Our toy range lacks a drone that a beginner can carry in a school bag and fly indoors or in a calm garden.
We want a foldable camera quadcopter, complete with its battery. Handset and phone app are handled separately.

1. Volume: 200,000 a year.
2. Folded, with the battery in, it fits a case of 195 x 105 x 65 mm inside. Nothing thin may stick out and snag. It folds and unfolds by hand, with nothing taken off.
3. Open, it spans no more than 330 mm over the turning rotors, lengthwise or across.
4. Take-off mass: 120 g. It carries nothing but its camera.
5. It hovers for 0.16 h on one charge, from a 3.7 V supply, and draws no more than 16 W in hover.
6. Full throttle lifts at least 1.3 times its weight, even near the end of the charge.
7. The arms stay open in flight and closed in the bag.
8. Blades give way when they hit something. A blocked rotor loses power within 0.5 s. A parent can change a blade with a small cross-head screwdriver.
9. It sends a live 720p picture to a phone, at 15 frames/s or more and 25 m away. The handset controls it at 70 m on 2.4 GHz.
10. The camera is aimed by hand, from level to straight down, and stays where it is put. Standing on a hard flat floor, it touches nothing at any angle.
11. The battery is changed without tools and cannot be connected upside down. It charges outside the drone from a USB Micro-B plug, at 5 V and 500 mA at most.
12. Lights show which end is the front.
13. The outer end of each arm takes a push-on rotor guard.
14. It is used and charged dry, in air of 5 to 35 °C.

# The design

**Sixteen watts decide the rotor**

At 120 g each rotor hovers at 0.120 x 9.81 / 4 = 0.29 N. The simplest drive is a small rotor directly on a motor shaft. With 56 mm of diameter the air must move at √(0.29 / (2 x 1.2 x 0.00246)) = 7 m/s. That is 2.1 W of ideal power each, or about 14 W for four real rotors at 60 % efficiency. Motors at 70 % then draw 20 W, so it fails.

A large rotor needs less power. The pivots stand 4.8 mm from the shaft and the blades reach 61 mm further, which gives 132 mm. With shafts 160 mm apart across and 140 mm fore and aft, the tips span 292 x 272 mm and pass each other with 8 mm to spare.

My mass sum comes to 142 g with leads, so I size the drive for 0.35 N per rotor. I estimate 5,550 rpm and 3.1 mN m in hover. A coreless motor of 8.5 x 20 mm gives 1.0 mN m lasting, so it needs a gear.

**A motor lying in the arm**

A standing motor with a spur gear needs a housing about 26 mm deep: 20 for the can, 4 for its shaft and 2 for walls. The arm has to be there anyway, and at 12.2 x 13 mm it holds the can lying down. The pod is then 21 mm deep, and the leg can fold beneath it. The price is a crown gear, which is fussier about its mesh.

The pinion has 10 teeth and the wheel 46, at module 0.3, so the ratio is 4.6. With 87 % efficiency:

- Hover needs 3.1 / (4.6 x 0.87) = 0.77 mN m at the motor, against 1.0 lasting.
- The 2 A limit gives 1.28 mN m, hence 5.1 at the rotor. The tooth force is at most 1.28 / 1.5 = 0.85 N.
- Lift rises with speed squared: (7,150 / 5,550)² = 1.66 times the weight on a full cell. That takes the full 5.1 mN m, so it is for short climbs only.

The wheel lies over the pinion. Lift and tooth force both push it up against the upper bush, so one face sets the mesh. The same mould core forms that bush's shoulder and the motor's cradles, and no shims are needed. A rubber pad on the cover presses the motor into the cradles. The shaft is 2 mm stainless steel in two sintered bronze bushes, the pinion PA6 and the wheel acetal.

**Four pods beside a narrow waist**

A fixed frame cannot enter the case, so the arms fold. A pod with its rotor is 39 mm high, and two stacked would need 78 mm where 65 is allowed. All arms therefore lie at one level, and the pods park one behind the other. The front arm is 52 mm long and folds back 100°; the rear one is 43 mm long and folds forward 110°. Their guard tabs then miss each other by about 1.2 mm. The hull narrows to 38.4 mm there, which still holds a battery 28 mm wide.

Each arm turns on one moulded tube. Its lower end is a 6 mm trunnion in the hull, and a 4 mm pin enters from above. The two bearings are about 12 mm apart, so 0.16 mm of play lets the front rotor droop 0.7 mm. Lift of 0.58 N at 52 mm puts about 2.5 N on the pin and bends it with 2 MPa. Crashes load it far more, so drop tests must show before release whether pin and socket survive.

The pins belong to two acetal bridges, which also carry sprung fingers that click into notches of the arms. I estimate 40 mN m to push a front arm out of its open notch, against 5 mN m from the rotor. Acetal shrinks more than the ABS hull, so the hull gives each bridge one round seat and one drawn out by 0.5 mm.

**Things that must not snag**

Blades swing on posts and lie along the body when folded. In flight their own pull straightens them, and in a collision they swing back. They are polypropylene, which bends before it cracks. A keeper plate with two screws frees them.

Each leg folds under its pod. Open, a sprung brace stands under a ledge and locks it; a pinch frees it.

**Aiming the camera**

The camera barrel turns on two journals in moulded cheeks. An O-ring of 1 mm cord sits in a gap of 0.8 mm on each side, and its friction holds the aim without a motor. Lugs stop the barrel at level and at 90° down. Its flat lead loops up through a slot in the hull.

**Battery and electronics**

Hover needs 16 W x 0.16 h = 2.56 Wh. A cell of 850 mAh holds 0.85 x 3.7 = 3.15 Wh, so 81 % is used. It sits in a closed case that slides into the tail, with 0.9 mm of height left for its tape and swelling. Two tinned brass blades under the flight board enter its socket. A key on the lid stops an upside-down pack about 27 mm short of home.

The charge board is in the case and takes 300 mA. The flight board holds the controller, motion sensor, barometer, handset radio and motor switches. A shunt for each motor lets the controller limit it to 2 A and cut a rotor that is held for 0.2 s. A separate video board carries the Wi-Fi module. White lamps face forward and a red one aft. The red lamp's plug is of a smaller series, with 1.5 mm pitch instead of 2, so it mates with no socket at cell voltage.

Motor leads run inside the arm and down through the trunnion. A slit in its side lets them be laid in with their plug already on.

**Moulds for 200,000 a year**

At this volume the shells, arms and gears are injection moulded. Walls are 1.0 mm, and 0.9 in the large shells to save mass. Most faces have 0.6 to 1.2° of draft. The hull needs one slide for the tail opening, and the hub two for its cross screw. Shafts are cut and pointed on a header, then cross-drilled, contact blades are stamped, and pads are die-cut. Motors, bushes, cell, camera module, connectors and 48 thread-forming screws are bought.

**Building and mending it**

1. Shaft and motor go into each arm from below, then the cover with its leg, then the cap.
2. Camera, deck, boards and headlight lens go into the hull.
3. The arms drop into their sockets, the leads are plugged in, and the bridges close the hinges.
4. The canopy goes on, and four screws from below clamp canopy, bridges and hull.
5. The propellers follow, each held by one cross screw, and the battery comes last.

Those four screws reopen the body for repair.

**Check against the brief**

1. Volume: the processes suit 200,000 a year. That is 800,000 blades of each hand, and the number of cavities in each mould is still to be worked out.
2. Folded size: met, 175 x 91 x 57 mm in a case of 195 x 105 x 65, with legs and blades stowed. Folding by hand: met, nothing comes off and a front arm yields to about 40 / 52 = 0.8 N at its rotor. Snagging: missed, since only the case keeps the free-swinging blades along the body. Each hub needs bumps that hold its blades folded, and the canopy a clip for each folded pair, out of the turning blades' reach, because the rotors turn freely too. The grip of both, and whether a starting rotor still throws the blades out, is to be tested.
3. Open span: met, 292 x 272 mm against 330.
4. Mass: missed, about 142 g against 120. Motors and cell alone weigh 36 g. Walls of 1 mm can't give up the other 22 g: will the buyer take 142 g, for which the drive is sized?
5. Hover: to be tested. I estimate 4.2 A, hence 15.5 W, and 0.16 h on 80 % of the charge. There is no reserve for an aged cell: must 0.16 h hold for one too? The buyer has to say, as that takes a larger, heavier cell.
6. Lift: to be tested. I estimate 1.45 times the weight near the end of the charge.
7. Arms stay put: to be tested, with the detent forces above.
8. Blades: they swing 90° either way, and a screwdriver changes them: met. The cut-off is set to 0.2 s and is to be tested.
9. Picture and range: the camera gives 720p at 20 frames/s; both ranges are to be tested.
10. Camera: it covers 90°. The bezel comes lowest at about 55° of tilt, and hinge play lets the body sink on its legs by about 0.16 x 61 / 12 = 0.8 mm. With the camera's axis 15.7 mm above a hard floor, the bezel would have only 0.6 mm there and could touch. The axis stands at 17.7 mm, which leaves 0.6 + 2 - 0.8 = 1.8 mm: met. Holding by friction is to be tested.
11. Battery: met. A thumb latch frees it, the key stops an upside-down pack 27 mm short while the blades reach only 6.5 mm into it, and its Micro-B charger takes 300 mA of the 500 allowed.
12. Lights: met, white ahead and red behind.
13. Guard: each pod has a tab for it, which stands out only 1.3 mm. Its hold is to be tested.
14. Climate: to be tested. In air of 35 °C I estimate 77 °C at the ledge under a charger that takes 450 mA, which is warm for ABS. The charger is therefore set to 300 mA: the rise of 42 K falls to about 42 x 300 / 450 = 28 K, hence 63 °C, but charging takes about half as long again.

One more point needs watching: the crown wheel's rim has only about 0.3 mm of room, too little for a gate's remnant, shaft play and moulding tolerance together. The gate therefore sits on top of the wheel's web, between two of its holes, where about 1.3 mm is free below the arm's screw bosses. It may leave a stub 0.3 mm high.

**Loose blades**

The model that follows has neither the bumps nor the clips for the folded blades, and it can't be released until point 2 is mended. Points 4 and 5 wait for the buyer's answers.

design.py (build123d, millimetres) builds the pieces and their assembly, and ends with product, the parts list, where each made piece names the folder of its shop programs. Its other words: bodies: what moves as one, the first standing still; joins: how the copies of a body hold; joints: a tree, each at 0 in the pose drawn; stops: copies that meet at the end of a range; couples: gears, screws, belts and cables; followers: pushed along until they touch; cables: drawn only; order: each copy with the way it comes from, and how far; show: about six seconds of the product at work; limbs: a latch, tab or flap that bends as part of its piece; yearly: how many are made in a year; spec: the ratings, loads, sizes and flows of such a product; drives: what moves each axis; tools: tool points with their payload; balances: it walks, flies, swims or balances. Part 1 of 3:

FILE: design.py
"""Foldable camera quadcopter: four geared rotors on folding arms, a tilting camera and a slide-in battery."""

import functools
import math

from build123d import *


# Mouldings
WALL, THIN, DRAFT, FINE_DRAFT, PLAY = 1.0, 0.9, 1.0, 0.6, 0.1  # THIN: the large shells, to save mass

# Thread-forming screws: shank, pilot, clearance hole, room for the head, boss
POD_SCREW, POD_PILOT, POD_CLEAR, POD_HEAD, POD_BOSS = 1.4, 1.1, 1.6, 3.1, 3.2
BODY_SCREW, BODY_PILOT, BODY_CLEAR, BODY_HEAD, BODY_BOSS = 1.7, 1.35, 1.9, 3.7, 3.7
PIN_SCREW, PIN_PILOT, PIN_CLEAR, PIN_HEAD, PIN_BOSS = 1.2, 1.0, 1.3, 2.6, 2.6
PILOT_DEPTH, SHORT_SCREW_L = 5, 4

# Skeleton
ROTOR_X, ROTOR_Y, SWEEP = 80, 70, 12
FRONT_L, REAR_L = 52, 43  # hinge to rotor
FRONT_FOLD, REAR_FOLD, BLADE_FOLD, LEG_FOLD, CAMERA_TILT = 100, 110, 90, 90, 90
FRONT_PARK, REAR_PARK = 44, 44  # the blades' angle to the x axis

# Arm: the rotor stands on its origin, and +x points away from the hinge
ARM_W, ARM_Z0, ARM_Z1, ARM_EDGE = 12.2, 29, 42, 0.6
POD_D, POD_Z0 = 21.8, 28.3
BLOCK_W, BLOCK_L = 16.4, 13.8
VENT_AT, VENT_PITCH, VENT_L, VENT_W = -25, 7, 2.4, 6.5
TAB_X, TAB_W, TAB_Z0, TAB_Z1 = 12.2, 3, 32.5, 37.2  # takes a push-on guard
RELIEF, RELIEF_R, RELIEF_AT, BAND_Z, BLEND_R = 0.8, 6.5, 3.7, 31.2, 1.5
HINGE_PIN, HINGE_PIN_Z, TRUNNION_D, TRUNNION_BORE, TRUNNION_Z = 4, 35.5, 6, 3.6, 25.5
LEAD_SLIT, LEAD_SLIT_ANGLE, LEAD_SLIT_Z = 1.2, 50, 34  # the motor's leads are laid into the trunnion from the side
NOTCH, NOSE_H, FINGER_W, FINGER_T, FINGER_Z = 0.55, 1.1, 6.4, 1.45, 29.3  # detent; its nose is drawn unbent, into the notch that it presses on
PLATE_Z0 = 30.2  # the cover's plate
PLATE_Z1 = PLATE_Z0 + WALL
CUP_SCREW_R, CUP_SCREW_ANGLES, ROOT_SCREW = 9.3, (52, -52), (-35.3, 0)
OUTLETS, OUTLET_L, OUTLET_W = [(-27, 2.7), (-14.4, 2.7)], 6.6, 2.4  # cooling air leaves the cover here
CUP_D, CUP_Z0, CUP_STEP = 21.4, 25, 26.9
CAP_D, CAP_Z1, CAP_STEP, CAP_SEAT = 18, 46, 44, 44.4
CAP_SCREWS = [(4.4, 4.1), (4.4, -4.1)]

# Leg: it folds inward under the pod, and its brace is the sprung strut that locks it open
LEG_X, LEG_Z, LEG_PIN, LEG_NECK, LEG_W, FOOT_W, BRACE_W = 8.4, 26.9, 2, 6.4, 8.6, 5.4, 3.2
LUG_T, LUG_X, LUG_Y, HEEL_X = 1.5, 10.5, 5.8, 11.2
BRACE_X, BRACE_T, BRACE_ROOT = 2.5, 1.4, 13
CATCH_W, CATCH_Z, CATCH_H, CATCH_HOLD, CATCH_RAKE, CATCH_SWING = 6, 27.5, 1.4, 1, 8, 5.5  # the brace's head and its ledge
CHANNEL_W, CHANNEL_Z, CLICK = 8.8, (26.2, 27.4), 0.5  # the folded blade's bed, and the bump that keeps it there
WELL_Z = LEG_Z + LEG_X - BRACE_X  # the folded brace stops here
LEG_BLADE = [(HEEL_X, POD_Z0 - 0.03, 0.3), (HEEL_X, 24.5), (9.4, 0, 0.5), (7.9, 0, 0.5), (7.2, 5, 3), (8.5, 9, 3), (9.6, 23.6), (7.2, 25.8, 1), (7.2, POD_Z0 - 0.03, 1.2)]
LEG_RIB = [(10, 26), (8.8, 6), (7.5, 8), (7.5, 26)]
LEG_BRACE = [(BRACE_X, CATCH_Z - 0.7), (BRACE_X + BRACE_T, CATCH_Z - 0.7), (BRACE_X + BRACE_T, 14.9, 1.5), (8.7, 10.3), (8.4, 8.3), (BRACE_X, 14.1, 2.8)]

# Rotor drive. The crown wheel lies over the pinion, so lift and tooth force both press it against the upper bush
MOTOR_D, MOTOR_L, MOTOR_X, MOTOR_Z, MOTOR_SHAFT, MOTOR_NOSE = 8.5, 20, -9.3, 35.9, 1, 4
CRADLES, ARCH_T, MOTOR_PAD_X = (-13.3, -27.8), 1, -20
PAD_W, PAD_H, PAD_T, PAD_CORNER, PAD_SQUEEZE = 4, 2.2, 1.5, 0.5, 0.35  # rubber pad under the motor
MOTOR_PAD_Z = MOTOR_Z - MOTOR_D / 2 + PAD_SQUEEZE - PAD_T
MODULE, PINION_TEETH, CROWN_TEETH, PRESSURE, SHIFT, BACKLASH = 0.3, 10, 46, 20, 0.4, 0.1
PINION_X, PINION_L, PINION_PRESS, CROWN_R0, CROWN_R1 = -8.6, 4.2, 0.05, 6.65, 7.6
RATIO = CROWN_TEETH / PINION_TEETH
BUSH_D, BUSH_L, BUSH_BORE, SEAT_D, PRESS, END_FLOAT = 4, 2, 2.04, 6.4, 0.04, 0.2
LOW_BUSH_Z, TOP_BUSH_Z = WELL_Z + WALL, CAP_Z1 - WALL - BUSH_L
SHAFT_D, SHAFT_Z0, SHAFT_Z1, CROSS_Z = 2, LOW_BUSH_Z + 0.3, 57.7, 55.8
WHEEL_Z0, WHEEL_Z1, WHEEL_HUB = LOW_BUSH_Z + BUSH_L + END_FLOAT, TOP_BUSH_Z, 3.7

# Propeller
SLEEVE_D, SLEEVE_Z, HUB_L, HUB_W, HUB_Z0, HUB_Z1 = 5.3, 46.3, 16.4, 7, 57.7, 59.2
KEEPER_Z0, KEEPER_SEAT, KEEPER_Z1 = 61.5, 62.7, 63.7
PIVOT_R, POST_D, EYE_D, CROSS_SEAT = 4.8, 3, 6.6, 2.4
BLADE_STOP_T = 1.2  # the two stops between the hub's posts, and their web
BLADE_T = 0.72  # just over the least wall that PP fills
# from the pivot; leading edge y, z; trailing edge y, z; wall; camber
BLADE_ROWS = [(0.5, 2.8, 60.35, -2.8, 60.35, 1.8, 0.05), (3.8, 3.4, 60.6, -3.4, 60.1, 1.8, 0.1), (7, 5.6, 62, -5.8, 58.7, 1.2, 0.3),
              (11, 7.6, 62.9, -8.8, 57.4, 0.85, 0.7), (17, 8.6, 63.2, -11.4, 56.6, 0.75, 1.1), (24, 8.7, 63.2, -11.3, 56.9, BLADE_T, 1.1),
              (32, 8.3, 63, -8.8, 58.5, BLADE_T, 0.9), (42, 7.5, 62.7, -6, 59.9, BLADE_T, 0.6), (52, 6.5, 62.4, -4.4, 60.6, BLADE_T, 0.4),
              (61, 5.2, 62.1, -3.6, 60.9, BLADE_T, 0.3)]
BLADE_NOSE, BLADE_TAPER = 0.6, 1.2  # lengths along the chord
BLADE_EDGE, BLADE_SWELL = 0.3, 0.8  # the trailing edge's least thickness, and the most by which the wall is thicker

# Body. Plans are the right half, from nose to tail: x, y, corner radius
BELLY_Z, CHINE_Z, SEAM_Z, EAR_Z, EAVE_Z, WAIST_Z, TAIL_Y, HULL_DRAFT = 15, 25, 35.5, 28.95, 42.2, 46.6, 80, 1.2
NOSE_PLAN = [(0, -84, 100), (27.5, -81.3, 8)]
HULL_PLAN = [*NOSE_PLAN, (33.4, -68.5, 6), (33.9, -54.6, 4.5), (19.2, -50, 4), (19.2, 36, 6), (31, 54.5, 2), (42.7, 56.3, 4.5), (43, 69, 3), (29, 77.5, 8), (17, TAIL_Y, 4)]
BELLY_PLAN = [(0, -75, 100), (23, -73, 4), (26.5, -66, 4), (26.5, -56, 3), (16.5, -50, 4), (16.5, 37, 6), (21, 53, 2), (25, 57, 2.5), (25.5, 69, 3), (22.5, 76, 4), (17, 79.2, 3)]
HULL_RIM = [(-90, SEAM_Z), (-60, SEAM_Z), (-54, WAIST_Z), (30, WAIST_Z), (38, EAVE_Z), (90, EAVE_Z)]  # y, z
CANOPY_RIM = [(-90, SEAM_Z), (-66.6, SEAM_Z), (-66.2, EAVE_Z), (-32, EAVE_Z), (-20, WAIST_Z), (30, WAIST_Z), (38, EAVE_Z), (90, EAVE_Z)]
# y, half width, height of the crown, its radius
CANOPY_ROWS = [(-88, 33.4, 46.4, 120), (-79, 33.4, 48.3, 120), (-66, 33.5, 50.8, 115), (-46, 33.5, 53.5, 110), (-30, 33.3, 54.8, 110), (-22, 32, 55.1, 110),
               (-15, 28.4, 55.3, 110), (-8, 26.3, 55.3, 110), (10, 25.3, 55.2, 110), (42, 24, 53.9, 120), (68, 20.6, 52.1, 170), (84, 16.4, 50.7, 240)]
CANOPY_EDGE, CANOPY_LEAN = 3, 3
LEADER_W, LEADER_T = 10, 0.15
# height, plan: the nose's upright skirt and the bevel over it
NOSE_RINGS = [(30, [(0, -84.3, 100), (27.7, -81.6, 8), (36.2, -63, 4), (36.2, 80.2, 4)]),
              (43.5, [(0, -83.4, 100), (27.1, -80.8, 8), (35.6, -62.6, 4), (35.6, 79.7, 4)]),
              (57, [(0, -75, 100), (14, -74.5, 8), (31, -58, 4), (31, 77.5, 4)])]
SHOULDER_RINGS = [(40, [(25, 39.5, 4), (34.9, 52, 2), (34.9, 68, 5), (29.3, 77.5, 6), (16, 79.6, 3)]),
                  (44.6, [(24.8, 39.8, 4), (34.6, 52.1, 2), (34.6, 67.8, 5), (29, 77.2, 6), (16, 79.3, 3)]),
                  (49.2, [(20, 43, 2), (23.6, 46, 2), (26, 63, 5), (22.5, 71, 4), (14, 73.5, 3)])]
BROW = [(0, -79.5, 48.1), (5.5, -79.5, 48), (11, -79.4, 47.7), (15.5, -78.8, 47.3), (20, -77, 46.9), (24, -73.9, 46.85), (27.2, -70.2, 46.75), (29.6, -67, 46.65)]
BROW_W, BROW_H = 0.4, 0.2  # the fine ridge over the headlight
SLIT = [(23.6, 46), (24.7, 46.1), (22.6, 64.1), (21.5, 64)]
BODY_SCREWS, TUBE_Z, BOSS_FLOORS = [(14, -58), (-14, -58), (21, 69.5), (-21, 69.5)], 38, (49.5, 47.5)
HINGE_BLOCKS = [[(-4.6, -4.8), (7, -4.8), (7, 7), (-4.6, 7)], [(-4.6, -7), (7, -7), (7, 4.8), (-4.6, 4.8, 4)]]  # about each hinge
HINGE_CORING = (-2.6, 4.4)  # in the front block's thick corner
STOP_POSTS = [(30.6, 35, -69.5, -63.5), (40.2, 45, 64.6, 71)]
BRIDGE_T, BRIDGE_RIB_Y, BRIDGE_RIB_H, SPIGOT_D, SPIGOT_H = 1.3, (-61.5, -60.3), 2, 3.6, 1
SPIGOT_PLAY, SPIGOT_SLOT = 0.05, 0.5  # each bridge's left spigot and screw lie in slots this much longer than wide, for unlike shrinkage
WAIST_PEGS, TAIL_PEG_X = (-30, -6, 18), 9
BODY_SEAT = TUBE_Z - SPIGOT_H - WALL
FRONT_BRIDGE = [(17.5, -61.7, 3), (24.6, -67.8, 1), (32.4, -60, 2), (30.4, -56.3, 2), (11.5, -54.3, 3), (8, -59, 2)]
REAR_BRIDGE = [(14, 67.8, 6), (24, 64, 4), (33, 55.7, 2), (42.7, 55.7, 1.5), (43, 66, 2), (33.4, 73.6, 3), (19, 73.4, 4), (14, 71.2, 6)]
BELLY_VENTS, VENT_PITCH_X, BELLY_VENT = {5: (-57, -46, -35, -24, -13), 7: (13, 24, 35, 46, 57, 68)}, 4, (2.8, 9.6)  # slots in a row: its y

# Headlight
LENS_W, LENS_TOP, LENS_CORNER, LENS_T = 50, 46.8, 6, 1.3
DIAMOND_W, DIAMOND_H, DIAMOND_DEPTH, LATTICE = 6.4, 3.2, 0.25, 0.5
LENS_FOOT_Y, LENS_HEAD_Y, LENS_LEAD_IN = -81.1, -79.4, 0.6  # ribs of hull and canopy stand close behind the lens
LAMP_Y, LAMP_Z, LAMP_W, LAMP_H, LAMP_PITCH, LAMP_SLOT = -74.5, 39.3, 41, 10.6, 26, 3

# Camera: it tilts about x and looks along its own z
CAMERA_Y, CAMERA_Z, BARREL_L, WAIST_L = -77, 17.7, 40.4, 24.6  # high enough to keep the bezel off a hard floor at any tilt
FRONT_R, BACK_R, DRUM_STEP, FLANGE_TOP, FLANGE_FOOT, FLANGE_T = 7.7, 8.1, 0.6, 8.7, 9.4, 1.1
TUBE_D, BEZEL_D, BEZEL_Z, BEZEL_RINGS, RING_PITCH = 18.8, 17.8, 12.5, 6, 0.7
JOURNAL_D, JOURNAL_X, STUB_D, STUB_X, RING_CORD, SLOT_X = 4, 22, 2.5, 23.45, 1, 23.7  # an O-ring on each stub is squeezed radially in its cheek
FLEX_W, FLEX_SLOT, FLEX_Y = 13.2, 1.2, -66.2  # slots that pass the flat lead's 12.5 wide end
CAMERA_SCREWS = [(16, 3.8), (-16, -3.8)]
SENSOR_W, SENSOR_Z0, SENSOR_Z1, HOLDER_W, HOLDER_Z, LENS_D, LENS_Z = 12, 1.2, 2, 8.6, 7, 7, 5  # M7 x 0.35 lens
HOLDER_RIB, HOLDER_RIB_X = 1.2, 3
STOP_X, STOP_R, STOP_RIB = (8, 11.4), 11.4, (1.1, 3.2)
RECESS_X, RECESS_Y, RECESS_Z = 21, -64, 31.5
CHEEK_X, CHEEK_Y0, CHEEK_Y1, CHEEK_Z0, CHEEK_Z1 = 25.8, -80.5, -66, 14.6, 23
CHEEK_SCREW, CHEEK_PEG, PEG_D = (23.6, -68.2), (23.4, -72.2), 2.4

# Battery, boards and button
BOARD_T, FLIGHT_T, BOARD_CORNER = 0.6, 0.8, 1.5
CELL_W, CELL_L, CELL_T, CELL_X, CELL_Y, CELL_HEAD = 25, 45, 8, -0.4, 11.5, 3  # a 42 long pouch behind its protection board; leads run beside it
CELL_TAB_X, CELL_LEAD_R = 9.2, 4  # where the two main leads leave the protection board, and their bend
CELL_ROOM = 8.9  # for the cell's tape and a tenth of swelling
PACK_W, PACK_Y0, PACK_Y1, PACK_Z0, PACK_NOSE = 28, 2, 85, BELLY_Z + THIN + 0.05, (1, 0.5)
LID_Z = PACK_Z0 + THIN + CELL_ROOM
PACK_Z1 = LID_Z + THIN
LATCH_W, LATCH_T, LATCH_Y, BARB, LATCH_SWING, LATCH_PLAY = 11, 1.8, 62, 1.1, 4.5, 0.4
KEY_X, KEY_Y, KEY_W, KEY_H = 10, 52, 1.3, 0.9  # keeps the battery from going in upside down
BAY_PLAY, DECK_Y0, DECK_Y1, DECK_X, DECK_YS = 0.2, 18, 46, 16.2, (24, 63)
RAIL_X, RAIL_Y1, RAIL_RIB = 11.3, 78.3, 1.4  # the deck's rails reach the mouth of the bay
DECK_SCREWS = [(x, y) for x in (DECK_X, -DECK_X) for y in DECK_YS]
CONTACT_X, CONTACT_Y, CONTACT_Z, CONTACT_W, CONTACT_T, CONTACT_TIP, CONTACT_PIN = 4.5, -2.5, 21.5, 3, 0.6, 8.5, 1.6
FLIGHT_Z, FLIGHT_W, FLIGHT_Y0, FLIGHT_Y1 = 34, 32, -12, 47
FLIGHT_POSTS = [(-12.5, -8.5), (12.5, -8.5), (-12.5, 43.5), (12.5, 43.5)]
FLIGHT_SCREWS = [FLIGHT_POSTS[0], FLIGHT_POSTS[3]]
VIDEO_Z, VIDEO_W, VIDEO_Y0, VIDEO_Y1, VIDEO_SCREWS = 21, 28, -53, -20.4, [(-11, -43), (11, -28)]
FLEX_SOCKET_Y, WIFI_Y = -47.5, -26  # the module's aerial overhangs the board's rear edge
BUTTON_Y, BUTTON_D, BUTTON_Z, BUTTON_SEAT, BUTTON_TRAVEL, SWITCH_W, SWITCH_H, SWITCH_TOP = 41, 12, 54.1, 50.2, 0.25, 6, 3.5, 5
PLUNGER_D, PLUNGER_GRIP = 3.5, 1
BUTTON_PLAY = 0.4  # over its flange, so that the canopy can never hold the switch down
STATUS_Z, STATUS_D = 34, 3
# JST PH sockets: the middle of the pin row, and its angle to the x axis
PH_PITCH, PH_HOLE, PH_W, PH_H, PH_OFFSET, PLUG_H = 2, 0.75, 4.5, 6, 0.55, 8
MOTOR_SOCKETS = [(12.6, 0, 90), (-12.6, 0, 90), (12.6, 37, 270), (-12.6, 37, 270)]  # pin 1 is plus
LAMP_SOCKET, LINK_SOCKET = (-5.5, -9, 180), (4.5, -9, 180)
# The status lamp takes the smaller JST ZH, so that its lead mates with no socket that carries the cell's voltage
ZH_PITCH, ZH_HOLE, ZH_PIN, ZH_TAIL, ZH_L, ZH_W, ZH_H, ZH_OFFSET, ZH_PLUG_H = 1.5, 0.7, 0.5, 2.7, 4.5, 3.5, 4.5, 0.45, 5.6
STATUS_SOCKET = (-7.2, 42, 90)
CONTACT_HOLE, BOARD_HOLE, BAROMETER, FOAM_W, FOAM_T, FOAM_HOLE = 1.8, 1.7, (-12.3, 22), 6.4, 1.5, 3.2
LEAD_HOLE, AERIAL_PAD, LAMP_PADS = 0.6, (14, 23), [(1.5, -2.5), (-1.5, -2.5)]
LINK_PADS = [(-11.6, y) for y in (-29, -27, -25, -23)]
SOCKET_W, SOCKET_H, SOCKET_Y1 = 14, 7, 10  # the battery's two-pole blade socket
CHARGE_Z, CHARGE_W, CHARGE_Y0, CHARGE_Y1, CHARGE_PEGS, CHARGE_PADS = 18.3, 21, 68, 83.9, [(8.2, 80), (-8.2, 80)], [(x, 70) for x in (4.4, 6.6, 8.8)]
USB_W = 8.2  # opening for a USB Micro-B plug's shell, 6.9 x 1.8

FLOOR_Z = BELLY_Z + THIN
BAY_X, BAY_Z = PACK_W / 2 + BAY_PLAY, PACK_Z1 + BAY_PLAY


def polar(r, angle, centre=(0, 0)):
    return centre[0] + r * math.cos(math.radians(angle)), centre[1] + r * math.sin(math.radians(angle))


def lean(height, angle=DRAFT):
    return height * math.tan(math.radians(angle))


CUP_SCREWS, CUP_SEAT = [polar(CUP_SCREW_R, angle) for angle in CUP_SCREW_ANGLES], CUP_Z0 + 1.2

# The right-hand hinges: where they stand, and which way the arm points when open and when folded
FRONT_HINGE = polar(-FRONT_L, -SWEEP, (ROTOR_X, -ROTOR_Y)), -SWEEP, FRONT_FOLD - SWEEP
REAR_HINGE = polar(-REAR_L, SWEEP, (ROTOR_X, ROTOR_Y)), SWEEP, SWEEP - REAR_FOLD


# ---- Sketches and features ----

def outline(points, inset=0):
    """A sketch through corners (x, y) or (x, y, radius), drawn in by inset."""
    corners = [(Vector(p[0], p[1]), p[2] if len(p) > 2 else 0) for p in points]
    if sum(a.cross(b).Z for (a, _), (b, _) in zip(corners, corners[1:] + corners[:1])) < 0:
        corners.reverse()
    bends = []
    for k, (p, r) in enumerate(corners):
        a, b = (p - corners[k - 1][0]).normalized(), (corners[(k + 1) % len(corners)][0] - p).normalized()
        turn = math.atan2(a.cross(b).Z, a.dot(b))
        inward = Vector(-a.Y - b.Y, a.X + b.X).normalized()
        p += inward * (inset / math.cos(turn / 2))
        r = r and max(r - inset * math.copysign(1, turn), 0.2)
        run = r * abs(math.tan(turn / 2))
        bends.append((p - a * run, p + inward * math.copysign(r / math.cos(turn / 2) - r, turn), p + b * run) if r else (p,))
    edges = []
    for bend, after in zip(bends, bends[1:] + bends[:1]):
        if len(bend) > 1:
            edges.append(Edge.make_three_point_arc(*bend))
        if (after[0] - bend[-1]).length > 1e-6:
            edges.append(Edge.make_line(bend[-1], after[0]))
    return Face(Wire(edges))


def flipped(points):
    return [(-p[0], *p[1:]) for p in reversed(points)]


def plan(half, inset=0):
    """A sketch that is symmetric about x = 0."""
    return outline(half + flipped([p for p in half if p[0]]), inset)


def rect(x0, x1, y0, y1, r=0):
    return outline([(x0, y0, r), (x1, y0, r), (x1, y1, r), (x0, y1, r)])


def disc(d, at=(0, 0)):
    return Face(Wire.make_circle(d / 2, Plane((*at, 0))))


def discs(d, spots):
    return [disc(d, at) for at in spots]


def pad(sketch, z0, z1, draft=DRAFT, on=Plane.XY, mode=Mode.ADD):
    """Extrudes sketches from z0 to z1 along the plane's normal; the draft draws them in toward z1."""
    faces = [on.offset(z0) * face for face in (sketch if isinstance(sketch, list) else [sketch])]
    return extrude(faces, abs(z1 - z0), dir=on.z_dir * math.copysign(1, z1 - z0), taper=draft, mode=mode)


def pocket(sketch, z0, z1, draft=DRAFT, on=Plane.XY):
    return pad(sketch, z0, z1, draft, on, Mode.SUBTRACT)


def tool(sketch, z0, z1, draft=DRAFT, on=Plane.XY):
    return pad(sketch, z0, z1, draft, on, Mode.PRIVATE)


def turned(profile, axis=Axis.Z, mode=Mode.ADD):
    """Revolves a profile of (radius, z) about z, or of (x, radius) about x."""
    return revolve((Plane.XZ if axis == Axis.Z else Plane.XY) * outline(profile), axis, mode=mode)


def tiers(rings):
    """A solid with straight flanks between sketches at rising heights."""
    return Solid.make_loft([(Pos(0, 0, z) * sketch).outer_wire() for z, sketch in rings], ruled=True)


def pair(shape):
    return [shape, shape.mirror(Plane.YZ)]


def eased(rows, count):
    """Rows at even steps, on curves that pass through the given ones and never overshoot them."""
    rates = [[(v - u) / (b[0] - a[0]) for u, v in zip(a, b)] for a, b in zip(rows, rows[1:])]
    slopes = [rates[0], *([2 * p * q / (p + q) if p * q > 0 else 0 for p, q in zip(a, b)] for a, b in zip(rates, rates[1:])), rates[-1]]
    out = []
    for i in range(count):
        s = rows[0][0] + (rows[-1][0] - rows[0][0]) * i / (count - 1)
        k = max(j for j in range(len(rates)) if rows[j][0] <= s + 1e-9)
        h = rows[k + 1][0] - rows[k][0]
        t = (s - rows[k][0]) / h
        out.append([(1 + 2 * t) * (1 - t) ** 2 * a + t * (1 - t) ** 2 * h * p + t * t * (3 - 2 * t) * b + t * t * (t - 1) * h * q
                    for a, b, p, q in zip(rows[k], rows[k + 1], slopes[k], slopes[k + 1])])
    return out


ACROSS = Plane.XZ  # sketches of (x, z); its normal is -y
ALONG = Plane.YZ  # sketches of (y, z); its normal is +x


# ---- Skin ----

def canopy_section(y, half, crown, radius, edge, foot):
    """Leaning sides, a round edge and a shallow crown."""
    tilt = math.radians(CANOPY_LEAN)
    side_x = lambda z: half - (z - EAVE_Z) * math.tan(tilt)
    z = crown
    for _ in range(12):
        x = side_x(z) - edge / math.cos(tilt)
        z = crown - radius + math.sqrt((radius - edge) ** 2 - x * x)
    end = math.degrees(math.acos(x / (radius - edge)))
    right = [(side_x(foot), foot), *(polar(edge, a, (x, z)) for a in (CANOPY_LEAN, (CANOPY_LEAN + end) / 2, end))]
    p = [Vector(u, y, v) for u, v in right + [(0, crown)] + flipped(right)]
    arcs = [Edge.make_three_point_arc(*p[k:k + 3]) for k in (1, 3, 5)]
    return Wire([Edge.make_line(p[0], p[1]), *arcs, Edge.make_line(p[7], p[8]), Edge.make_line(p[8], p[0])])


@functools.cache
def nose_body(inset):
    return tiers([(z - inset * (k == 0), plan(half, inset * (1, 1.05, 1.45)[k])) for k, (z, half) in enumerate(NOSE_RINGS)])


@functools.cache
def canopy_body(inset):
    """The canopy's outer body, or with an inset the room in it; skirt and shoulders are thicker than the crown."""
    rows, rim, sections = eased(CANOPY_ROWS, 30), inset * WALL / THIN, []
    for k, (y, half, crown, radius) in enumerate(rows):
        a, b = rows[max(k - 1, 0)], rows[min(k + 1, len(rows) - 1)]
        flare = math.hypot(1, (b[1] - a[1]) / (b[0] - a[0]))
        sections.append(canopy_section(y, half - rim * flare, crown - inset, radius - inset, CANOPY_EDGE - inset, SEAM_Z - 2 - inset))
    (z0, low), (z1, brim), (z2, top) = SHOULDER_RINGS
    shoulders = tiers([(z0 - rim, plan(low, rim)), (z1 - 0.6 * rim, plan(brim, rim)), (z2 - 1.1 * rim, plan(top, 0.45 * rim))])
    return (Solid.make_loft(sections) & nose_body(inset)) + shoulders


@functools.cache
def hull_body(inset):
    """The hull's outer body, or with an inset the room in it."""
    ring = lambda z: (z, plan(HULL_PLAN, inset + lean(SEAM_Z - z, HULL_DRAFT)))
    return tiers([(BELLY_Z + inset, plan(BELLY_PLAN, 0.8 * inset)), ring(CHINE_Z + 0.7 * inset), ring(WAIST_Z + 2 + inset)])


def under(rim, reach=60):
    """All that lies below a rim of (y, z)."""
    return tool(outline([(rim[0][0], 0), (rim[-1][0], 0), *reversed(rim)]), -reach, reach, 0, ALONG)


def window(inset=0):
    """The headlight's outline, seen from the front."""
    return plan([(LENS_W / 2 + 0.4, SEAM_Z - 3), (LENS_W / 2 - 0.6, LENS_TOP - 1, LENS_CORNER), (0, LENS_TOP + 0.3, 180)], inset)


def camera_recess(grow=0):
    """The hollow under the nose, with a seat for each cheek."""
    return [tool(rect(-x - grow, x + grow, -95, RECESS_Y + grow + lean(z - 10), 1 + grow), 10, z + grow)
            for x, z in ((RECESS_X + lean(RECESS_Z - 10), RECESS_Z), (CHEEK_X + PLAY + lean(CHEEK_Z1 - 10), CHEEK_Z1))]


def arm_sweep(hinge):
    """The room that an arm needs from open to folded; its two flanks are the stops."""
    at, *ends = hinge
    low, high = sorted(ends)
    r, far = ARM_W / 2 + 0.02, 16
    fan = [polar(r, low - 90, at), polar(far, low, polar(r, low - 90, at)), polar(1.6 * far, (low + high) / 2, at), polar(far, high, polar(r, high + 90, at)), polar(r, high + 90, at)]
    top = WAIST_Z + 3
    spread = lean(top - EAR_Z, FINE_DRAFT)
    return [tool(outline(fan, -spread), top, EAR_Z, FINE_DRAFT), tool(disc(ARM_W + 0.6 + 2 * spread, at), top, EAR_Z, FINE_DRAFT)]


def cheek_plan(inset=0):
    return outline([(RECESS_X, CHEEK_Y0), (CHEEK_X, CHEEK_Y0, 2), (CHEEK_X, CHEEK_Y1, 1.5), (RECESS_X, CHEEK_Y1)], inset)


def flex_slot(y=0):
    return rect(-FLEX_W / 2, FLEX_W / 2, y - FLEX_SLOT / 2, y + FLEX_SLOT / 2, 0.4)


def lens_lead_in(y, z, way):
    """The chamfer on the free front corner of a rib behind the lens."""
    return tool(outline([(y, z), (y + LENS_LEAD_IN, z), (y, z + way * LENS_LEAD_IN)]), 0, LENS_W / 2, 0, ALONG)


def belly_vents():
    w, l = BELLY_VENT
    return [rect(x - w / 2, x + w / 2, y - l / 2, y + l / 2, 0.6) for count, rows in BELLY_VENTS.items() for y in rows for x in ((k - count // 2) * VENT_PITCH_X for k in range(count))]


def round_and_slot(d, spots=BODY_SCREWS):
    """Tubes and holes at the body screws: round on the right, and on the left drawn out across the body."""
    w, l = d / 2, (d + SPIGOT_SLOT) / 2
    return [disc(d, (x, y)) if x > 0 else rect(x - l, x + l, y - w, y + w, w) for x, y in spots]


def bay_mouth():
    w = KEY_W / 2 + 0.4
    return (rect(-BAY_X, BAY_X, FLOOR_Z, BAY_Z, 0.4) + rect(KEY_X - w, KEY_X + w, BAY_Z - 1, BAY_Z + KEY_H + PLAY)).face()


# ---- Body ----

def make_hull():
    core = hull_body(THIN / 2)
    with BuildPart() as inside:
        # screw tubes, hinge sockets and stop posts
        pad(round_and_slot(BODY_HEAD + 2 * THIN + 2 * lean(TUBE_Z - BELLY_Z, FINE_DRAFT)), BELLY_Z, TUBE_Z, FINE_DRAFT)
        r = TRUNNION_D / 2 + PLAY
        bore = turned([(0, BELLY_Z), (r - 0.2, BELLY_Z), (r, TRUNNION_Z), (r, EAR_Z - 0.3), (r + 0.3, EAR_Z), (0, EAR_Z)], mode=Mode.PRIVATE)
        bore += tool(rect(-6, 0, -1.4, 1.4), EAR_Z, BELLY_Z, FINE_DRAFT)
        for at, block, stop in zip((FRONT_HINGE[0], REAR_HINGE[0]), HINGE_BLOCKS, STOP_POSTS):
            socket = Pos(*at) * (tool(outline(block), BELLY_Z, EAR_Z) - bore)
            add(pair(socket + tool(rect(*stop, 0.8), BELLY_Z, EAVE_Z)))
        add(pair(Pos(*FRONT_HINGE[0]) * tool(disc(1.8, HINGE_CORING), EAR_Z, BELLY_Z, FINE_DRAFT)), mode=Mode.SUBTRACT)
        # posts for the deck and the boards
        y, x = DECK_YS[0], BAY_X + 0.2
        add(pair(tool(outline([(x, y - 1.8, 1.4), (20, y - 1.8), (20, y + 1.8), (x, y + 1.8, 1.4)]), BELLY_Z, BAY_Z, FINE_DRAFT)))
        add(pair(tool(disc(POD_BOSS + 0.3, (DECK_X, DECK_YS[1])), BELLY_Z, BAY_Z, FINE_DRAFT)))
        y = FLIGHT_POSTS[2][1]
        add(pair(tool(rect(x, x + 3, y - 0.6, y + 0.6), BELLY_Z, BAY_Z, FINE_DRAFT)))
        pad(discs(POD_BOSS + 0.4, FLIGHT_POSTS[:2]), BELLY_Z, FLIGHT_Z, FINE_DRAFT)
        pad(discs(POD_BOSS + 0.2, VIDEO_SCREWS), BELLY_Z, VIDEO_Z)
        # battery rails, its stop, and two vees that centre the foot of each contact blade
        for rib in (rect(BAY_X, BAY_X + THIN, PACK_Y0 - THIN, TAIL_Y - 6), rect(9, BAY_X + THIN, PACK_Y0 - THIN, PACK_Y0)):
            add(pair(tool(rib, BELLY_Z, FLOOR_Z + 2, 0)))
        for way, z in ((-1, CONTACT_Z), (1, CONTACT_Z - CONTACT_W / 2 - 0.5)):
            vee = [(-2, 1.4), (2, 1.4), (2, -0.55), (0.85, -0.55), (0, 0.3), (-0.85, -0.55), (-2, -0.55)]
            add(pair(tool(outline([(CONTACT_X + u, CONTACT_Y + way * (CONTACT_W / 2 + v)) for u, v in vee]), BELLY_Z, z, FINE_DRAFT)))
        # ribs behind the lens
        z = SEAM_Z - 0.3
        add(pair(tool(rect(5.5, 6.6, LENS_FOOT_Y, -78), RECESS_Z, z) - lens_lead_in(LENS_FOOT_Y, z, -1)))
    with BuildPart() as hull:
        add(hull_body(0))
        add(pair(tool(cheek_plan(), CHINE_Z + 1, CHEEK_Z1 - 1, 0)))
        add(hull_body(THIN).cut(*camera_recess(THIN)), mode=Mode.SUBTRACT)
        add(inside.part & core)
        add(camera_recess(), mode=Mode.SUBTRACT)
        add(under(HULL_RIM), mode=Mode.INTERSECT)
        pad(round_and_slot(BODY_HEAD + 2 * THIN + 2 * lean(TUBE_Z - SEAM_Z + 1, FINE_DRAFT), BODY_SCREWS[:2]), SEAM_Z - 1, TUBE_Z, FINE_DRAFT)
        for sweep in arm_sweep(FRONT_HINGE) + arm_sweep(REAR_HINGE):
            add(pair(sweep), mode=Mode.SUBTRACT)
        # slotted posts for the headlight board
        x, foot = LAMP_W / 2, LAMP_Z - LAMP_H / 2
        post = tool(rect(x - 1.2, x + 1.3, LAMP_Y - 1.3, LAMP_Y + BOARD_T + 1.3), RECESS_Z + THIN / 2, foot + LAMP_SLOT)
        add(pair(post - tool(rect(0, x + PLAY, LAMP_Y - PLAY, LAMP_Y + BOARD_T + PLAY), foot, LAMP_Z, 0)))
        # a peg for each cheek and a finger that closes its bearing; the camera's stop ribs
        finger = rect(RECESS_X + 0.1, SLOT_X - 0.3, CAMERA_Y - JOURNAL_D / 2 - 0.2, CAMERA_Y + JOURNAL_D / 2 + 0.2)
        add(pair(tool(finger, CHEEK_Z1 + 0.5, CAMERA_Z + JOURNAL_D / 2 + 0.05, 2)))
        r = PEG_D / 2
        peg = [(0, CHEEK_Z1 + 0.5), (r, CHEEK_Z1 + 0.5), (r - 0.03, CHEEK_Z1 - 2.4), (r - 0.5, CHEEK_Z1 - 3), (0, CHEEK_Z1 - 3)]
        add(pair(Pos(*CHEEK_PEG) * turned(peg, mode=Mode.PRIVATE)))
        add(pair(tool(rect(*STOP_X, CAMERA_Y + STOP_RIB[0], CAMERA_Y + STOP_RIB[1]), RECESS_Z + 0.1, CAMERA_Z + TUBE_D / 2 + 0.4)))
        # screw holes, vents and the openings of the tail
        pocket(round_and_slot(BODY_HEAD + 2 * lean(TUBE_Z - BELLY_Z, FINE_DRAFT)), BELLY_Z - 1, BODY_SEAT, FINE_DRAFT)
        pocket(round_and_slot(BODY_CLEAR), BODY_SEAT, TUBE_Z, 0)
        pocket(round_and_slot(SPIGOT_D + SPIGOT_PLAY), TUBE_Z, TUBE_Z - SPIGOT_H, 0)
        for spots, z in ((DECK_SCREWS, BAY_Z), (FLIGHT_SCREWS[:1], FLIGHT_Z), (VIDEO_SCREWS, VIDEO_Z)):
            pocket(discs(POD_PILOT, spots), z, z - PILOT_DEPTH, 0)
        pocket(discs(POD_CLEAR, [CHEEK_SCREW, *flipped([CHEEK_SCREW])]), CHEEK_Z1 - 1, CHEEK_Z1 + 4, 0)
        pocket(flex_slot(FLEX_Y), RECESS_Z - 1, RECESS_Z + 2, 0)
        pocket(belly_vents(), BELLY_Z - 1, FLOOR_Z + 1, 0)
        pocket([bay_mouth(), disc(STATUS_D + PLAY, (0, STATUS_Z))], -TAIL_Y - 2, -TAIL_Y + 3.5, 0, ACROSS)
    return hull.part


def bridge_notch():
    return tool(plan(REAR_BRIDGE, -0.3), EAVE_Z - 1, EAVE_Z + BRIDGE_T + PLAY, 0)


def brow():
    """A fine ridge that runs across the crown, behind the nose's bevel."""
    spots = [Vector(*p) for p in flipped(BROW[1:]) + BROW]
    w, sections = BROW_W / 2, []
    for k, p in enumerate(spots):
        run = spots[min(k + 1, len(spots) - 1)] - spots[max(k - 1, 0)]
        high = BROW_H if 0 < k < len(spots) - 1 else -BROW_H / 2
        plane = Plane(p, (-run.Y, run.X, 0), (run.X, run.Y, 0))
        sections.append(plane * Wire.make_polygon([(-2.5 * w, -0.4), (2.5 * w, -0.4), (w, high), (-w, high)]))
    return Solid.make_loft(sections)


def make_canopy():
    with BuildPart() as inside:
        top = BUTTON_Z + 3
        pad(discs(BODY_BOSS + 2 * lean(top - TUBE_Z, FINE_DRAFT), BODY_SCREWS), top, TUBE_Z + WALL, FINE_DRAFT)
        pad(disc(BUTTON_D + 2.4, (0, BUTTON_Y)), top, BUTTON_SEAT + BUTTON_PLAY)
        # ribs that stand on the hull's walls, with pegs that back these against a grip; between them warm air leaves under the eaves
        x = HULL_PLAN[4][0]
        for y in WAIST_PEGS:
            add(pair(tool(rect(x - 3.2, x + 0.3, y - 0.65, y + 0.65), top, WAIST_Z, FINE_DRAFT)))
            add(pair(tool(rect(x - 3.1, x - THIN + 0.1, y - 0.54, y + 0.54), WAIST_Z, WAIST_Z - 2, FINE_DRAFT)))
        # pegs behind the hull's tail wall
        y = TAIL_Y - THIN
        add(pair(tool(rect(TAIL_PEG_X - 0.6, TAIL_PEG_X + 0.6, y - 2.4, y + 0.4), top, EAVE_Z, FINE_DRAFT)))
        add(pair(tool(rect(TAIL_PEG_X - 0.47, TAIL_PEG_X + 0.47, y - 2.2, y), EAVE_Z, EAVE_Z - 2, FINE_DRAFT)))
        # a thicker band down the crown, which leads the melt from tail to nose
        add(tool(rect(-LEADER_W / 2, LEADER_W / 2, -52, 72), EAVE_Z + 4, top, 0) - canopy_body(THIN + LEADER_T))
        # ribs that back the lens and hold the headlight board down
        z = LAMP_Z + LAMP_H / 2 + PLAY
        add(pair(tool(rect(5.4, 6.6, LENS_HEAD_Y, LAMP_Y + 2), top, z, FINE_DRAFT) - lens_lead_in(LENS_HEAD_Y, z, 1)))
    with BuildPart() as canopy:
        add(canopy_body(0))
        add(canopy_body(THIN), mode=Mode.SUBTRACT)
        add(under(CANOPY_RIM), mode=Mode.SUBTRACT)
        pocket(window(), 70, 90, 0, ACROSS)
        add(bridge_notch(), mode=Mode.SUBTRACT)
        add(inside.part & canopy_body(THIN / 2))
        add(brow())
        pocket([disc(BUTTON_D, (0, BUTTON_Y))], BUTTON_SEAT - 1, BUTTON_Z + 2, 0)
        pocket([outline(SLIT), outline(flipped(SLIT))], WAIST_Z, BUTTON_Z, 0)
        for spots, z in zip((BODY_SCREWS[:2], BODY_SCREWS[2:]), BOSS_FLOORS):
            pocket(discs(BODY_PILOT + 0.05, spots), TUBE_Z + WALL, z, FINE_DRAFT)
    return canopy.part


def diamonds():
    """The lens's field of lozenges, seen from the front."""
    shrink = 1 - LATTICE * math.hypot(1 / DIAMOND_W, 1 / DIAMOND_H)
    w, h, field = DIAMOND_W / 2 * shrink, DIAMOND_H / 2 * shrink, window(1.1) & rect(-LENS_W, LENS_W, SEAM_Z + 1.2, LENS_TOP)
    cells = [(i * DIAMOND_W / 2, SEAM_Z + 1.2 + j * DIAMOND_H / 2) for j in range(7) for i in range(-7, 8) if (i + j) % 2]
    parts = [outline([(x - w, z), (x, z - h), (x + w, z), (x, z + h)]) & field for x, z in cells]
    return [face for part in parts if part for face in part.faces() if face.area > 1]


def make_headlight_lens():
    front = lambda sketch: tool(sketch, 72, 90, 0, ACROSS)
    with BuildPart() as lens:
        pad(window(PLAY) & rect(-LENS_W, LENS_W, SEAM_Z, LENS_TOP + 1), 72, 90, 0, ACROSS)
        add(nose_body(0), mode=Mode.INTERSECT)
        add(nose_body(LENS_T), mode=Mode.SUBTRACT)
        add(front(diamonds()) - nose_body(DIAMOND_DEPTH), mode=Mode.SUBTRACT)
        # a tab at each end and a tongue below, trapped behind the shells' walls
        tab = [(LENS_W / 2 - 2, SEAM_Z + 0.3), (LENS_W / 2 + 1.6, SEAM_Z + 0.3), (LENS_W / 2 + 1.6, SEAM_Z + 5), (LENS_W / 2 - 2, SEAM_Z + 5)]
        tabs = front([outline(tab), outline(flipped(tab)), rect(-9, 9, SEAM_Z - 2, SEAM_Z + 1.2)])
        add((tabs & nose_body(THIN + 0.15)) - nose_body(2 * THIN + 0.25))
    return lens.part


def finger_plan():
    """The detent finger, about its hinge: a leaf with a low nose."""
    r, w = ARM_W / 2 + 0.15, FINGER_W / 2
    return outline([(r - NOSE_H, 0, 0.3), (r, -NOSE_H), (r, -w), (r + FINGER_T, -w), (r + FINGER_T, w), (r, w), (r, NOSE_H)])


def bridge(half, hinge, screws):
    """Holds two arms from above: a long pointed pin and a detent finger for each, and a cup with a spigot for each of the hull's tubes."""
    at, *ends = hinge
    top, r, nose = EAVE_Z + BRIDGE_T, HINGE_PIN / 2, ARM_W / 2 + 0.15 - NOSE_H
    pin = [(0.55, EAVE_Z), (r, EAVE_Z), (r - 0.06, HINGE_PIN_Z + 1.2), (r - 0.8, HINGE_PIN_Z), (0.62, HINGE_PIN_Z)]
    lead_in = outline([(nose, FINGER_Z + 0.9), (nose, FINGER_Z), (nose + 0.8, FINGER_Z)])
    finger = tool(finger_plan(), EAVE_Z, FINGER_Z, 0.5) - tool(lead_in, -FINGER_W, FINGER_W, 0, ACROSS)
    with BuildPart() as part:
        pad(plan(half), EAVE_Z, top, 3)
        add(pair(Pos(*at) * turned(pin, mode=Mode.PRIVATE)))
        add(pair(Pos(*at) * Rot(0, 0, sum(ends) / 2 + 180) * finger))
        pad(discs(BODY_BOSS + 2.4, screws), EAVE_Z, TUBE_Z)
        r, foot = SPIGOT_D / 2, TUBE_Z - SPIGOT_H
        with Locations(*screws):
            add(turned([(0, TUBE_Z), (r, TUBE_Z), (r, foot + 0.4), (r - 0.3, foot), (0, foot)], mode=Mode.PRIVATE))
        pocket(discs(BODY_BOSS + 0.4, screws), top, TUBE_Z + WALL)
        pocket(discs(BODY_CLEAR, screws), foot, top, 0)
    return part.part


def make_front_bridge():
    """It is the narrower one, so a rib runs on it from pin to pin."""
    top, x = EAVE_Z + BRIDGE_T, FRONT_HINGE[0][0]
    with BuildPart() as part:
        add(bridge(FRONT_BRIDGE, FRONT_HINGE, BODY_SCREWS[:2]))
        pad(rect(-x, x, *BRIDGE_RIB_Y, 0.5), top, top + BRIDGE_RIB_H, 2)
    return part.part


def make_rear_bridge():
    return bridge(REAR_BRIDGE, REAR_HINGE, BODY_SCREWS[2:])


def deck_lead_ins():
    """Chamfers under the rear edges of the rails and of the cross strip."""
    run, rise = PACK_NOSE
    wedge = lambda y: outline([(y - run, BAY_Z), (y + 0.3, BAY_Z), (y + 0.3, BAY_Z + rise)])
    return [tool(wedge(RAIL_Y1), -DECK_X, DECK_X, 0, ALONG), tool(wedge(DECK_Y1), -RAIL_X, RAIL_X, 0, ALONG)]


def make_deck():
    """The roof of the battery bay: two ribbed rails that guide the pack from the mouth on. It carries the flight board's rear end."""
    x, top = BAY_X + 0.8, BAY_Z + WALL
    with BuildPart() as deck:
        pad(plan([(x, DECK_Y0, 1), (x, RAIL_Y1, 0.5)]), BAY_Z, top, 0)
        pad(discs(POD_CLEAR + 2 * WALL, DECK_SCREWS), BAY_Z, top, 0)
        openings = [rect(-RAIL_X, RAIL_X, DECK_Y0 + 2.5, DECK_Y1 - 4.5, 2), rect(-RAIL_X, RAIL_X, DECK_Y1, TAIL_Y + 2, 1)]
        pocket(openings + discs(POD_CLEAR, DECK_SCREWS), BAY_Z, top, 0)
        add(pair(tool(rect(RAIL_X + 0.6, RAIL_X + 1.8, DECK_Y0 + 1, RAIL_Y1 - 1), top, top + RAIL_RIB)))
        add(deck_lead_ins(), mode=Mode.SUBTRACT)
        pad(discs(POD_BOSS + 0.2, FLIGHT_POSTS[2:]), top, FLIGHT_Z)
        pocket(discs(POD_PILOT, FLIGHT_POSTS[2:]), FLIGHT_Z, FLIGHT_Z - PILOT_DEPTH, 0)
    return deck.part

def make_power_button():
    """Its hollow stem is pressed on the switch's plunger, down to a shoulder."""
    r, seat, grip = BUTTON_D / 2 - 0.2, FLIGHT_Z + FLIGHT_T + SWITCH_TOP, (PLUNGER_D - PRESS) / 2
    foot, top = seat - PLUNGER_GRIP, BUTTON_Z - WALL
    with BuildPart() as button:
        turned([(0, top), (1.3, top), (1.45, seat), (grip, seat), (grip, foot + 0.3), (grip + 0.2, foot), (grip + WALL, foot), (grip + WALL + 0.15, top),
                (r - WALL - 0.05, top), (r - WALL, BUTTON_SEAT - WALL), (r + 1, BUTTON_SEAT - WALL),
                (r + 1, BUTTON_SEAT), (r, BUTTON_SEAT), (r - 0.05, BUTTON_Z, 0.7), (0, BUTTON_Z)])
    return button.part


# ---- Arms ----

def beam_plan(length, inset=0):
    r = ARM_W / 2 - inset
    return outline([(0, r), (-length - r, r, r), (-length - r, -r, r), (0, -r)])


def pod_plan():
    """The drum, blended into the block beside it."""
    half = BLOCK_W / 2
    x = -math.sqrt((POD_D / 2 + BLEND_R) ** 2 - (half + BLEND_R) ** 2)
    blends = [outline([(0, 0), (x, way * half), (x, way * (half + BLEND_R))]) - disc(2 * BLEND_R, (x, way * (half + BLEND_R))) for way in (1, -1)]
    return (disc(POD_D) + rect(-BLOCK_L, 0, -half, half, 1.5) + blends).face()


def arm_room(length, inset):
    """The inside of block and beam, which narrows in the knuckle."""
    block, beam, slim = BLOCK_W / 2, ARM_W / 2, ARM_W / 2 - RELIEF
    side = [(-4, block), (-BLOCK_L, block), (-BLOCK_L, beam), (-length + RELIEF_AT + 3, beam), (-length + RELIEF_AT + 1, slim), (-length - slim, slim, slim)]
    return outline(side + [(p[0], -p[1], *p[2:]) for p in reversed(side)], inset)


def arm_vents():
    return [rect(x - VENT_L / 2, x + VENT_L / 2, -VENT_W / 2, VENT_W / 2, 0.5) for x in (VENT_AT - VENT_PITCH, VENT_AT, VENT_AT + VENT_PITCH)]


def motor_slot(d):
    """An arch over the motor's axis, open downward."""
    r = d / 2
    return outline([(r + 0.06, ARM_Z0), (r, MOTOR_Z), (r, MOTOR_Z + r, r), (-r, MOTOR_Z + r, r), (-r, MOTOR_Z), (-r - 0.06, ARM_Z0)])


def radial(r0, r1, width, corner=0):
    """A strip in line with each screw of the cup, rounded at its inner end."""
    strip = outline([(r0, -width / 2, corner), (r1, -width / 2), (r1, width / 2), (r0, width / 2, corner)])
    return [Rot(0, 0, angle) * strip for angle in CUP_SCREW_ANGLES]


def either_side(x0, x1, y0, y1):
    return [rect(x0, x1, y0, y1), rect(x0, x1, -y1, -y0)]


def arm(length, fold):
    """One core forms the motor's cradles and the upper bush's shoulder, which set the mesh. Both pivots of the hinge are one tube."""
    roof, rim, hinge = ARM_Z1 - WALL, lean(ARM_Z0 - POD_Z0), Pos(-length, 0)
    with BuildPart() as part:
        pad(beam_plan(length), ARM_Z0, ARM_Z1)
        pad(pod_plan(), POD_Z0, ARM_Z1)
        chamfer(part.faces().sort_by(Axis.Z)[-1].edges(), ARM_EDGE * 0.7)
        # the knuckle steps back behind an arc and leaves a band with two detent notches
        x = -length + RELIEF_AT
        arc = outline([(x, ARM_Z1 + 1), (x, ARM_Z1 - 0.8), (x - RELIEF_R, ARM_Z1 - 0.8, RELIEF_R - 0.1), (x - RELIEF_R - 0.2, BAND_Z), (x - 12, BAND_Z), (x - 12, ARM_Z1 + 1)])
        add(tool(arc, -ARM_W, ARM_W, 0, ACROSS) - tool(beam_plan(length, RELIEF), ARM_Z0, ARM_Z1 + 1), mode=Mode.SUBTRACT)
        r = ARM_W / 2 - NOTCH
        notch = outline([(r, 0), (r + 1.5, -1.5), (r + 1.5, 1.5)])
        pocket([hinge * Rot(0, 0, 180 + side * fold / 2) * notch for side in (1, -1)], ARM_Z0, BAND_Z, 0)
        pocket(disc(POD_D - 2 * WALL), POD_Z0, roof)
        pocket(arm_room(length, WALL - rim), POD_Z0, roof)
        # arches: the motor's stop and its two cradles
        block, beam, seat = (BLOCK_W - WALL) / 2, (ARM_W - WALL) / 2, MOTOR_D + 0.04
        for x, half, d in ((MOTOR_X + 0.05, block, 5), (CRADLES[0], block, seat), (CRADLES[1], beam, seat)):
            add(tool(rect(x, x + ARCH_T + 0.2, -half, half), roof, MOTOR_Z - 2, FINE_DRAFT) - tool(motor_slot(d), x - 1, x + 2, 0, ALONG))
        # hinge tube, tied to the knuckle by three ribs; its lower end is the trunnion
        r, bore, pin, web = TRUNNION_D / 2, TRUNNION_BORE / 2, HINGE_PIN / 2 + 0.06, beam - RELIEF
        add(hinge * turned([(0, TRUNNION_Z), (r - 0.4, TRUNNION_Z), (r - 0.04, TRUNNION_Z + 0.4), (r, ARM_Z0), (r + 0.13, roof), (0, roof)], mode=Mode.PRIVATE))
        pad([hinge * rect(-0.65, 0.65, -web, web), hinge * rect(-web, 0, -0.65, 0.65)], roof, ARM_Z0, FINE_DRAFT)
        add(hinge * turned([(0, TRUNNION_Z), (bore + 0.1, TRUNNION_Z), (bore, HINGE_PIN_Z - 0.4), (pin - 0.06, HINGE_PIN_Z - 0.4), (pin, ARM_Z1 - 0.4), (pin + 0.4, ARM_Z1), (0, ARM_Z1)],
                           mode=Mode.PRIVATE), mode=Mode.SUBTRACT)
        pocket(hinge * Rot(0, 0, LEAD_SLIT_ANGLE) * rect(0, r + 0.4, -LEAD_SLIT / 2, LEAD_SLIT / 2), TRUNNION_Z, LEAD_SLIT_Z, FINE_DRAFT)
        # seat of the upper bush, which also centres the cap
        r, seat, top = SEAT_D / 2, (BUSH_D - PRESS) / 2, TOP_BUSH_Z + BUSH_L
        turned([(0, ARM_Z1), (r + 0.1, ARM_Z1), (r, CAP_Z1, 0.3), (0, CAP_Z1)])
        turned([(0, roof), (seat + 0.35, roof), (seat + 0.3, TOP_BUSH_Z + 0.1), (seat, TOP_BUSH_Z + 0.4), (seat, top), (1.3, top), (1.3, CAP_Z1), (0, CAP_Z1)], mode=Mode.SUBTRACT)
        # bosses for the screws
        foot = CAP_SEAT - SHORT_SCREW_L - 0.2
        pad(disc(POD_BOSS, ROOT_SCREW), roof, PLATE_Z1, FINE_DRAFT)
        pad(discs(POD_BOSS, CAP_SCREWS) + radial(CUP_SCREW_R - 2.2, CUP_SCREW_R, 1.6), roof, foot)
        pad(discs(POD_BOSS, CAP_SCREWS), ARM_Z1, CAP_SEAT - WALL)
        pad(radial(CUP_SCREW_R - PIN_BOSS / 2 - 0.1, POD_D / 2 - WALL / 2, PIN_BOSS + 0.7, PIN_BOSS / 2), roof, POD_Z0, FINE_DRAFT)
        # guard tab, two ledges for the leg's heel, and two ribs that hold its pins down
        pad(rect(POD_D / 2 - 0.8, TAB_X, -TAB_W / 2, TAB_W / 2), TAB_Z0, TAB_Z1)
        pad(either_side(POD_D / 2 - WALL + 0.1, HEEL_X + 0.4, TAB_W / 2 + 0.4, LEG_NECK / 2 + 0.2), POD_Z0, POD_Z0 + 1.5)
        y, r = LEG_NECK / 2 + 2 * PLAY, LEG_PIN / 2
        pad(either_side(LEG_X - r, LEG_X + r + 0.1, y - 0.05, y + LUG_T - 0.15), roof, LEG_Z + r + 0.05, FINE_DRAFT)
        pocket(arm_vents(), roof - 0.01, ARM_Z1, 0)
        pocket(discs(POD_PILOT, CAP_SCREWS), foot, CAP_SEAT, 0)
        pocket(disc(POD_PILOT, ROOT_SCREW), PLATE_Z1, PLATE_Z1 + PILOT_DEPTH, 0)
        pocket(discs(PIN_PILOT, CUP_SCREWS), POD_Z0, POD_Z0 + PILOT_DEPTH, 0)
    return part.part


def make_front_arm():
    return arm(FRONT_L, FRONT_FOLD)


def make_rear_arm():
    return arm(REAR_L, REAR_FOLD)


def pin_slots():
    """They take the leg's pins from above."""
    r, y = (LEG_PIN + PLAY) / 2, LEG_NECK / 2 + PLAY
    slot = outline([(LEG_X - r - 0.1, LOW_BUSH_Z + 1), (LEG_X - r, LEG_Z), (LEG_X - r, LEG_Z - r, r), (LEG_X + r, LEG_Z - r, r), (LEG_X + r, LEG_Z), (LEG_X + r + 0.1, LOW_BUSH_Z + 1)])
    return [tool(slot, way * y, way * (y + LUG_T), 0, ACROSS) for way in (1, -1)]


def leg_room(grow=0):
    """Open from below: a bed for the folded blade, a well for the brace, the ledge under which its head stands, and the shaft in which that swings."""
    low, far, back, edge = CUP_Z0 - 1, POD_D / 2 + 2, BRACE_X - 0.05, BRACE_X + CATCH_HOLD
    bed = [(-far, low), (edge, low), (edge, CHANNEL_Z[0]), (back, CHANNEL_Z[0]), (-CUP_D / 2, CHANNEL_Z[1]), (-far, CHANNEL_Z[1])]
    well = [(-far, low), (far, low), (far, WELL_Z), (-4.4, WELL_Z, 2.5), (-9.3, POD_Z0 - 0.3), (-far, POD_Z0 - 0.3)]
    shaft = [(back, low), (far, low), (far, WELL_Z), (edge + 0.1, WELL_Z), (edge, CATCH_Z + 0.05 + lean(CATCH_HOLD, CATCH_RAKE)), (back, CATCH_Z + 0.05)]
    widths = (CHANNEL_W, BRACE_W + 6 * PLAY, LEG_NECK + 4 * PLAY)
    band = lambda w: tool(rect(-2 * far, 2 * far, -w / 2, w / 2), low - grow, WELL_Z + 2, FINE_DRAFT)
    return [tool(outline(side, -grow), -far, far, 0, ACROSS) & band(w + 2.3 * grow) for side, w in zip((bed, well, shaft), widths)]


def cover_plan(length):
    """The plate, from the hinge tube to the motor's face."""
    return (arm_room(length, WALL + PLAY) & rect(-length + ARM_W / 2 - 1.5, MOTOR_X, -BLOCK_W, BLOCK_W)).face()


def cover(length):
    """Closes the arm from below; carries the lower bush, the motor's pad, and the leg's lugs, well and catch."""
    r, spigot = CUP_D / 2, POD_D / 2 - WALL - 0.07
    with BuildPart() as part:
        turned([(0, CUP_Z0), (r - 0.35, CUP_Z0, 0.8), (r - 0.3, CUP_STEP), (r - 0.03, CUP_STEP), (r, POD_Z0), (spigot, POD_Z0), (spigot, POD_Z0 + 0.9), (spigot - 0.1, POD_Z0 + 1.2), (0, POD_Z0 + 1.2)])
        bowl = tool(disc(2 * (spigot - WALL - 0.1)), PLATE_Z1, CUP_Z0 + WALL + 0.1, FINE_DRAFT)
        add(bowl - tool(radial(CUP_SCREW_R - PIN_HEAD / 2 - WALL, r, PIN_HEAD + 2 * WALL, 1.8), CUP_Z0, POD_Z0), mode=Mode.SUBTRACT)
        pad(rect(-r - 0.1, MOTOR_X, -5, 5), POD_Z0, PLATE_Z0, 0)
        pad(cover_plan(length), PLATE_Z0, PLATE_Z1, 0)
        # the walls round the leg's room, and on them the seat of the lower bush
        within = tool(disc(2 * spigot - 0.3), CUP_Z0, LOW_BUSH_Z + 1, 1.5)
        add([walls & within for walls in leg_room(WALL)])
        top, seat = LOW_BUSH_Z + BUSH_L, (BUSH_D - PRESS) / 2
        pad(disc(SEAT_D - 0.2), CUP_Z0 + WALL, top, FINE_DRAFT)
        turned([(0, top), (BUSH_D / 2 + 0.15, top), (seat, top - 0.3), (seat, LOW_BUSH_Z), (0, LOW_BUSH_Z)], mode=Mode.SUBTRACT)
        # leg lugs; the spigot makes way for the arm's ribs and bosses
        x = LEG_X - LEG_PIN / 2 - 1.1
        pad(outline([(x, -LUG_Y), (LUG_X, -LUG_Y, 1.2), (LUG_X, LUG_Y, 1.2), (x, LUG_Y)]), POD_Z0, CUP_Z0 - 0.1)
        add(leg_room(), mode=Mode.SUBTRACT)
        pocket(radial(CUP_SCREW_R - 2, r, PIN_BOSS + 0.7), POD_Z0, PLATE_Z0, 0)
        pocket(radial(CUP_SCREW_R - PIN_HEAD / 2, r + 1, PIN_HEAD, 1.2), CUP_Z0, CUP_SEAT, 0)
        pocket(discs(PIN_CLEAR, CUP_SCREWS), CUP_SEAT, POD_Z0, 0)
        # the bumps behind which the folded brace's head clicks, and blind slots for the leg's pins
        x = LEG_X + CATCH_Z - CATCH_H - LEG_Z
        bump = outline([(x - 1.8, WELL_Z + 0.1), (x - 0.55, WELL_Z - CLICK, 0.3), (x + 0.1, WELL_Z + 0.1)])
        for way in (1, -1):
            pad(bump, way * (BRACE_W / 2 + 0.3), way * (LEG_NECK / 2 + 3 * PLAY), 0, ACROSS)
        add(pin_slots(), mode=Mode.SUBTRACT)
        # under the motor: its pad's seat, a saddle at each cradle and the air outlets; behind it, a stop
        x, w, h = MOTOR_PAD_X, PAD_W / 2 + PLAY, PAD_H / 2 + PLAY
        pad(rect(x - h - WALL, x + h + WALL, -w - WALL, w + WALL, 1), PLATE_Z0, MOTOR_PAD_Z - WALL - 0.1)
        pocket(rect(x - h, x + h, -w, w), MOTOR_PAD_Z, PLATE_Z1, 0)
        pad([rect(x, x + ARCH_T, -1.2, 1.2) for x in CRADLES], PLATE_Z1, MOTOR_Z - MOTOR_D / 2 - 0.05)
        pocket([rect(x - OUTLET_L / 2, x + OUTLET_L / 2, v - OUTLET_W / 2, v + OUTLET_W / 2, 0.6) for x, y in OUTLETS for v in (y, -y)], PLATE_Z0, PLATE_Z1, 0)
        pad(rect(MOTOR_X - MOTOR_L - 1.25, MOTOR_X - MOTOR_L - 0.15, -1.4, 1.4), PLATE_Z1, MOTOR_Z - 2.4)
        pocket(disc(POD_CLEAR, ROOT_SCREW), PLATE_Z0, PLATE_Z1, 0)
    return part.part


def make_front_cover():
    return cover(FRONT_L)


def make_rear_cover():
    return cover(REAR_L)
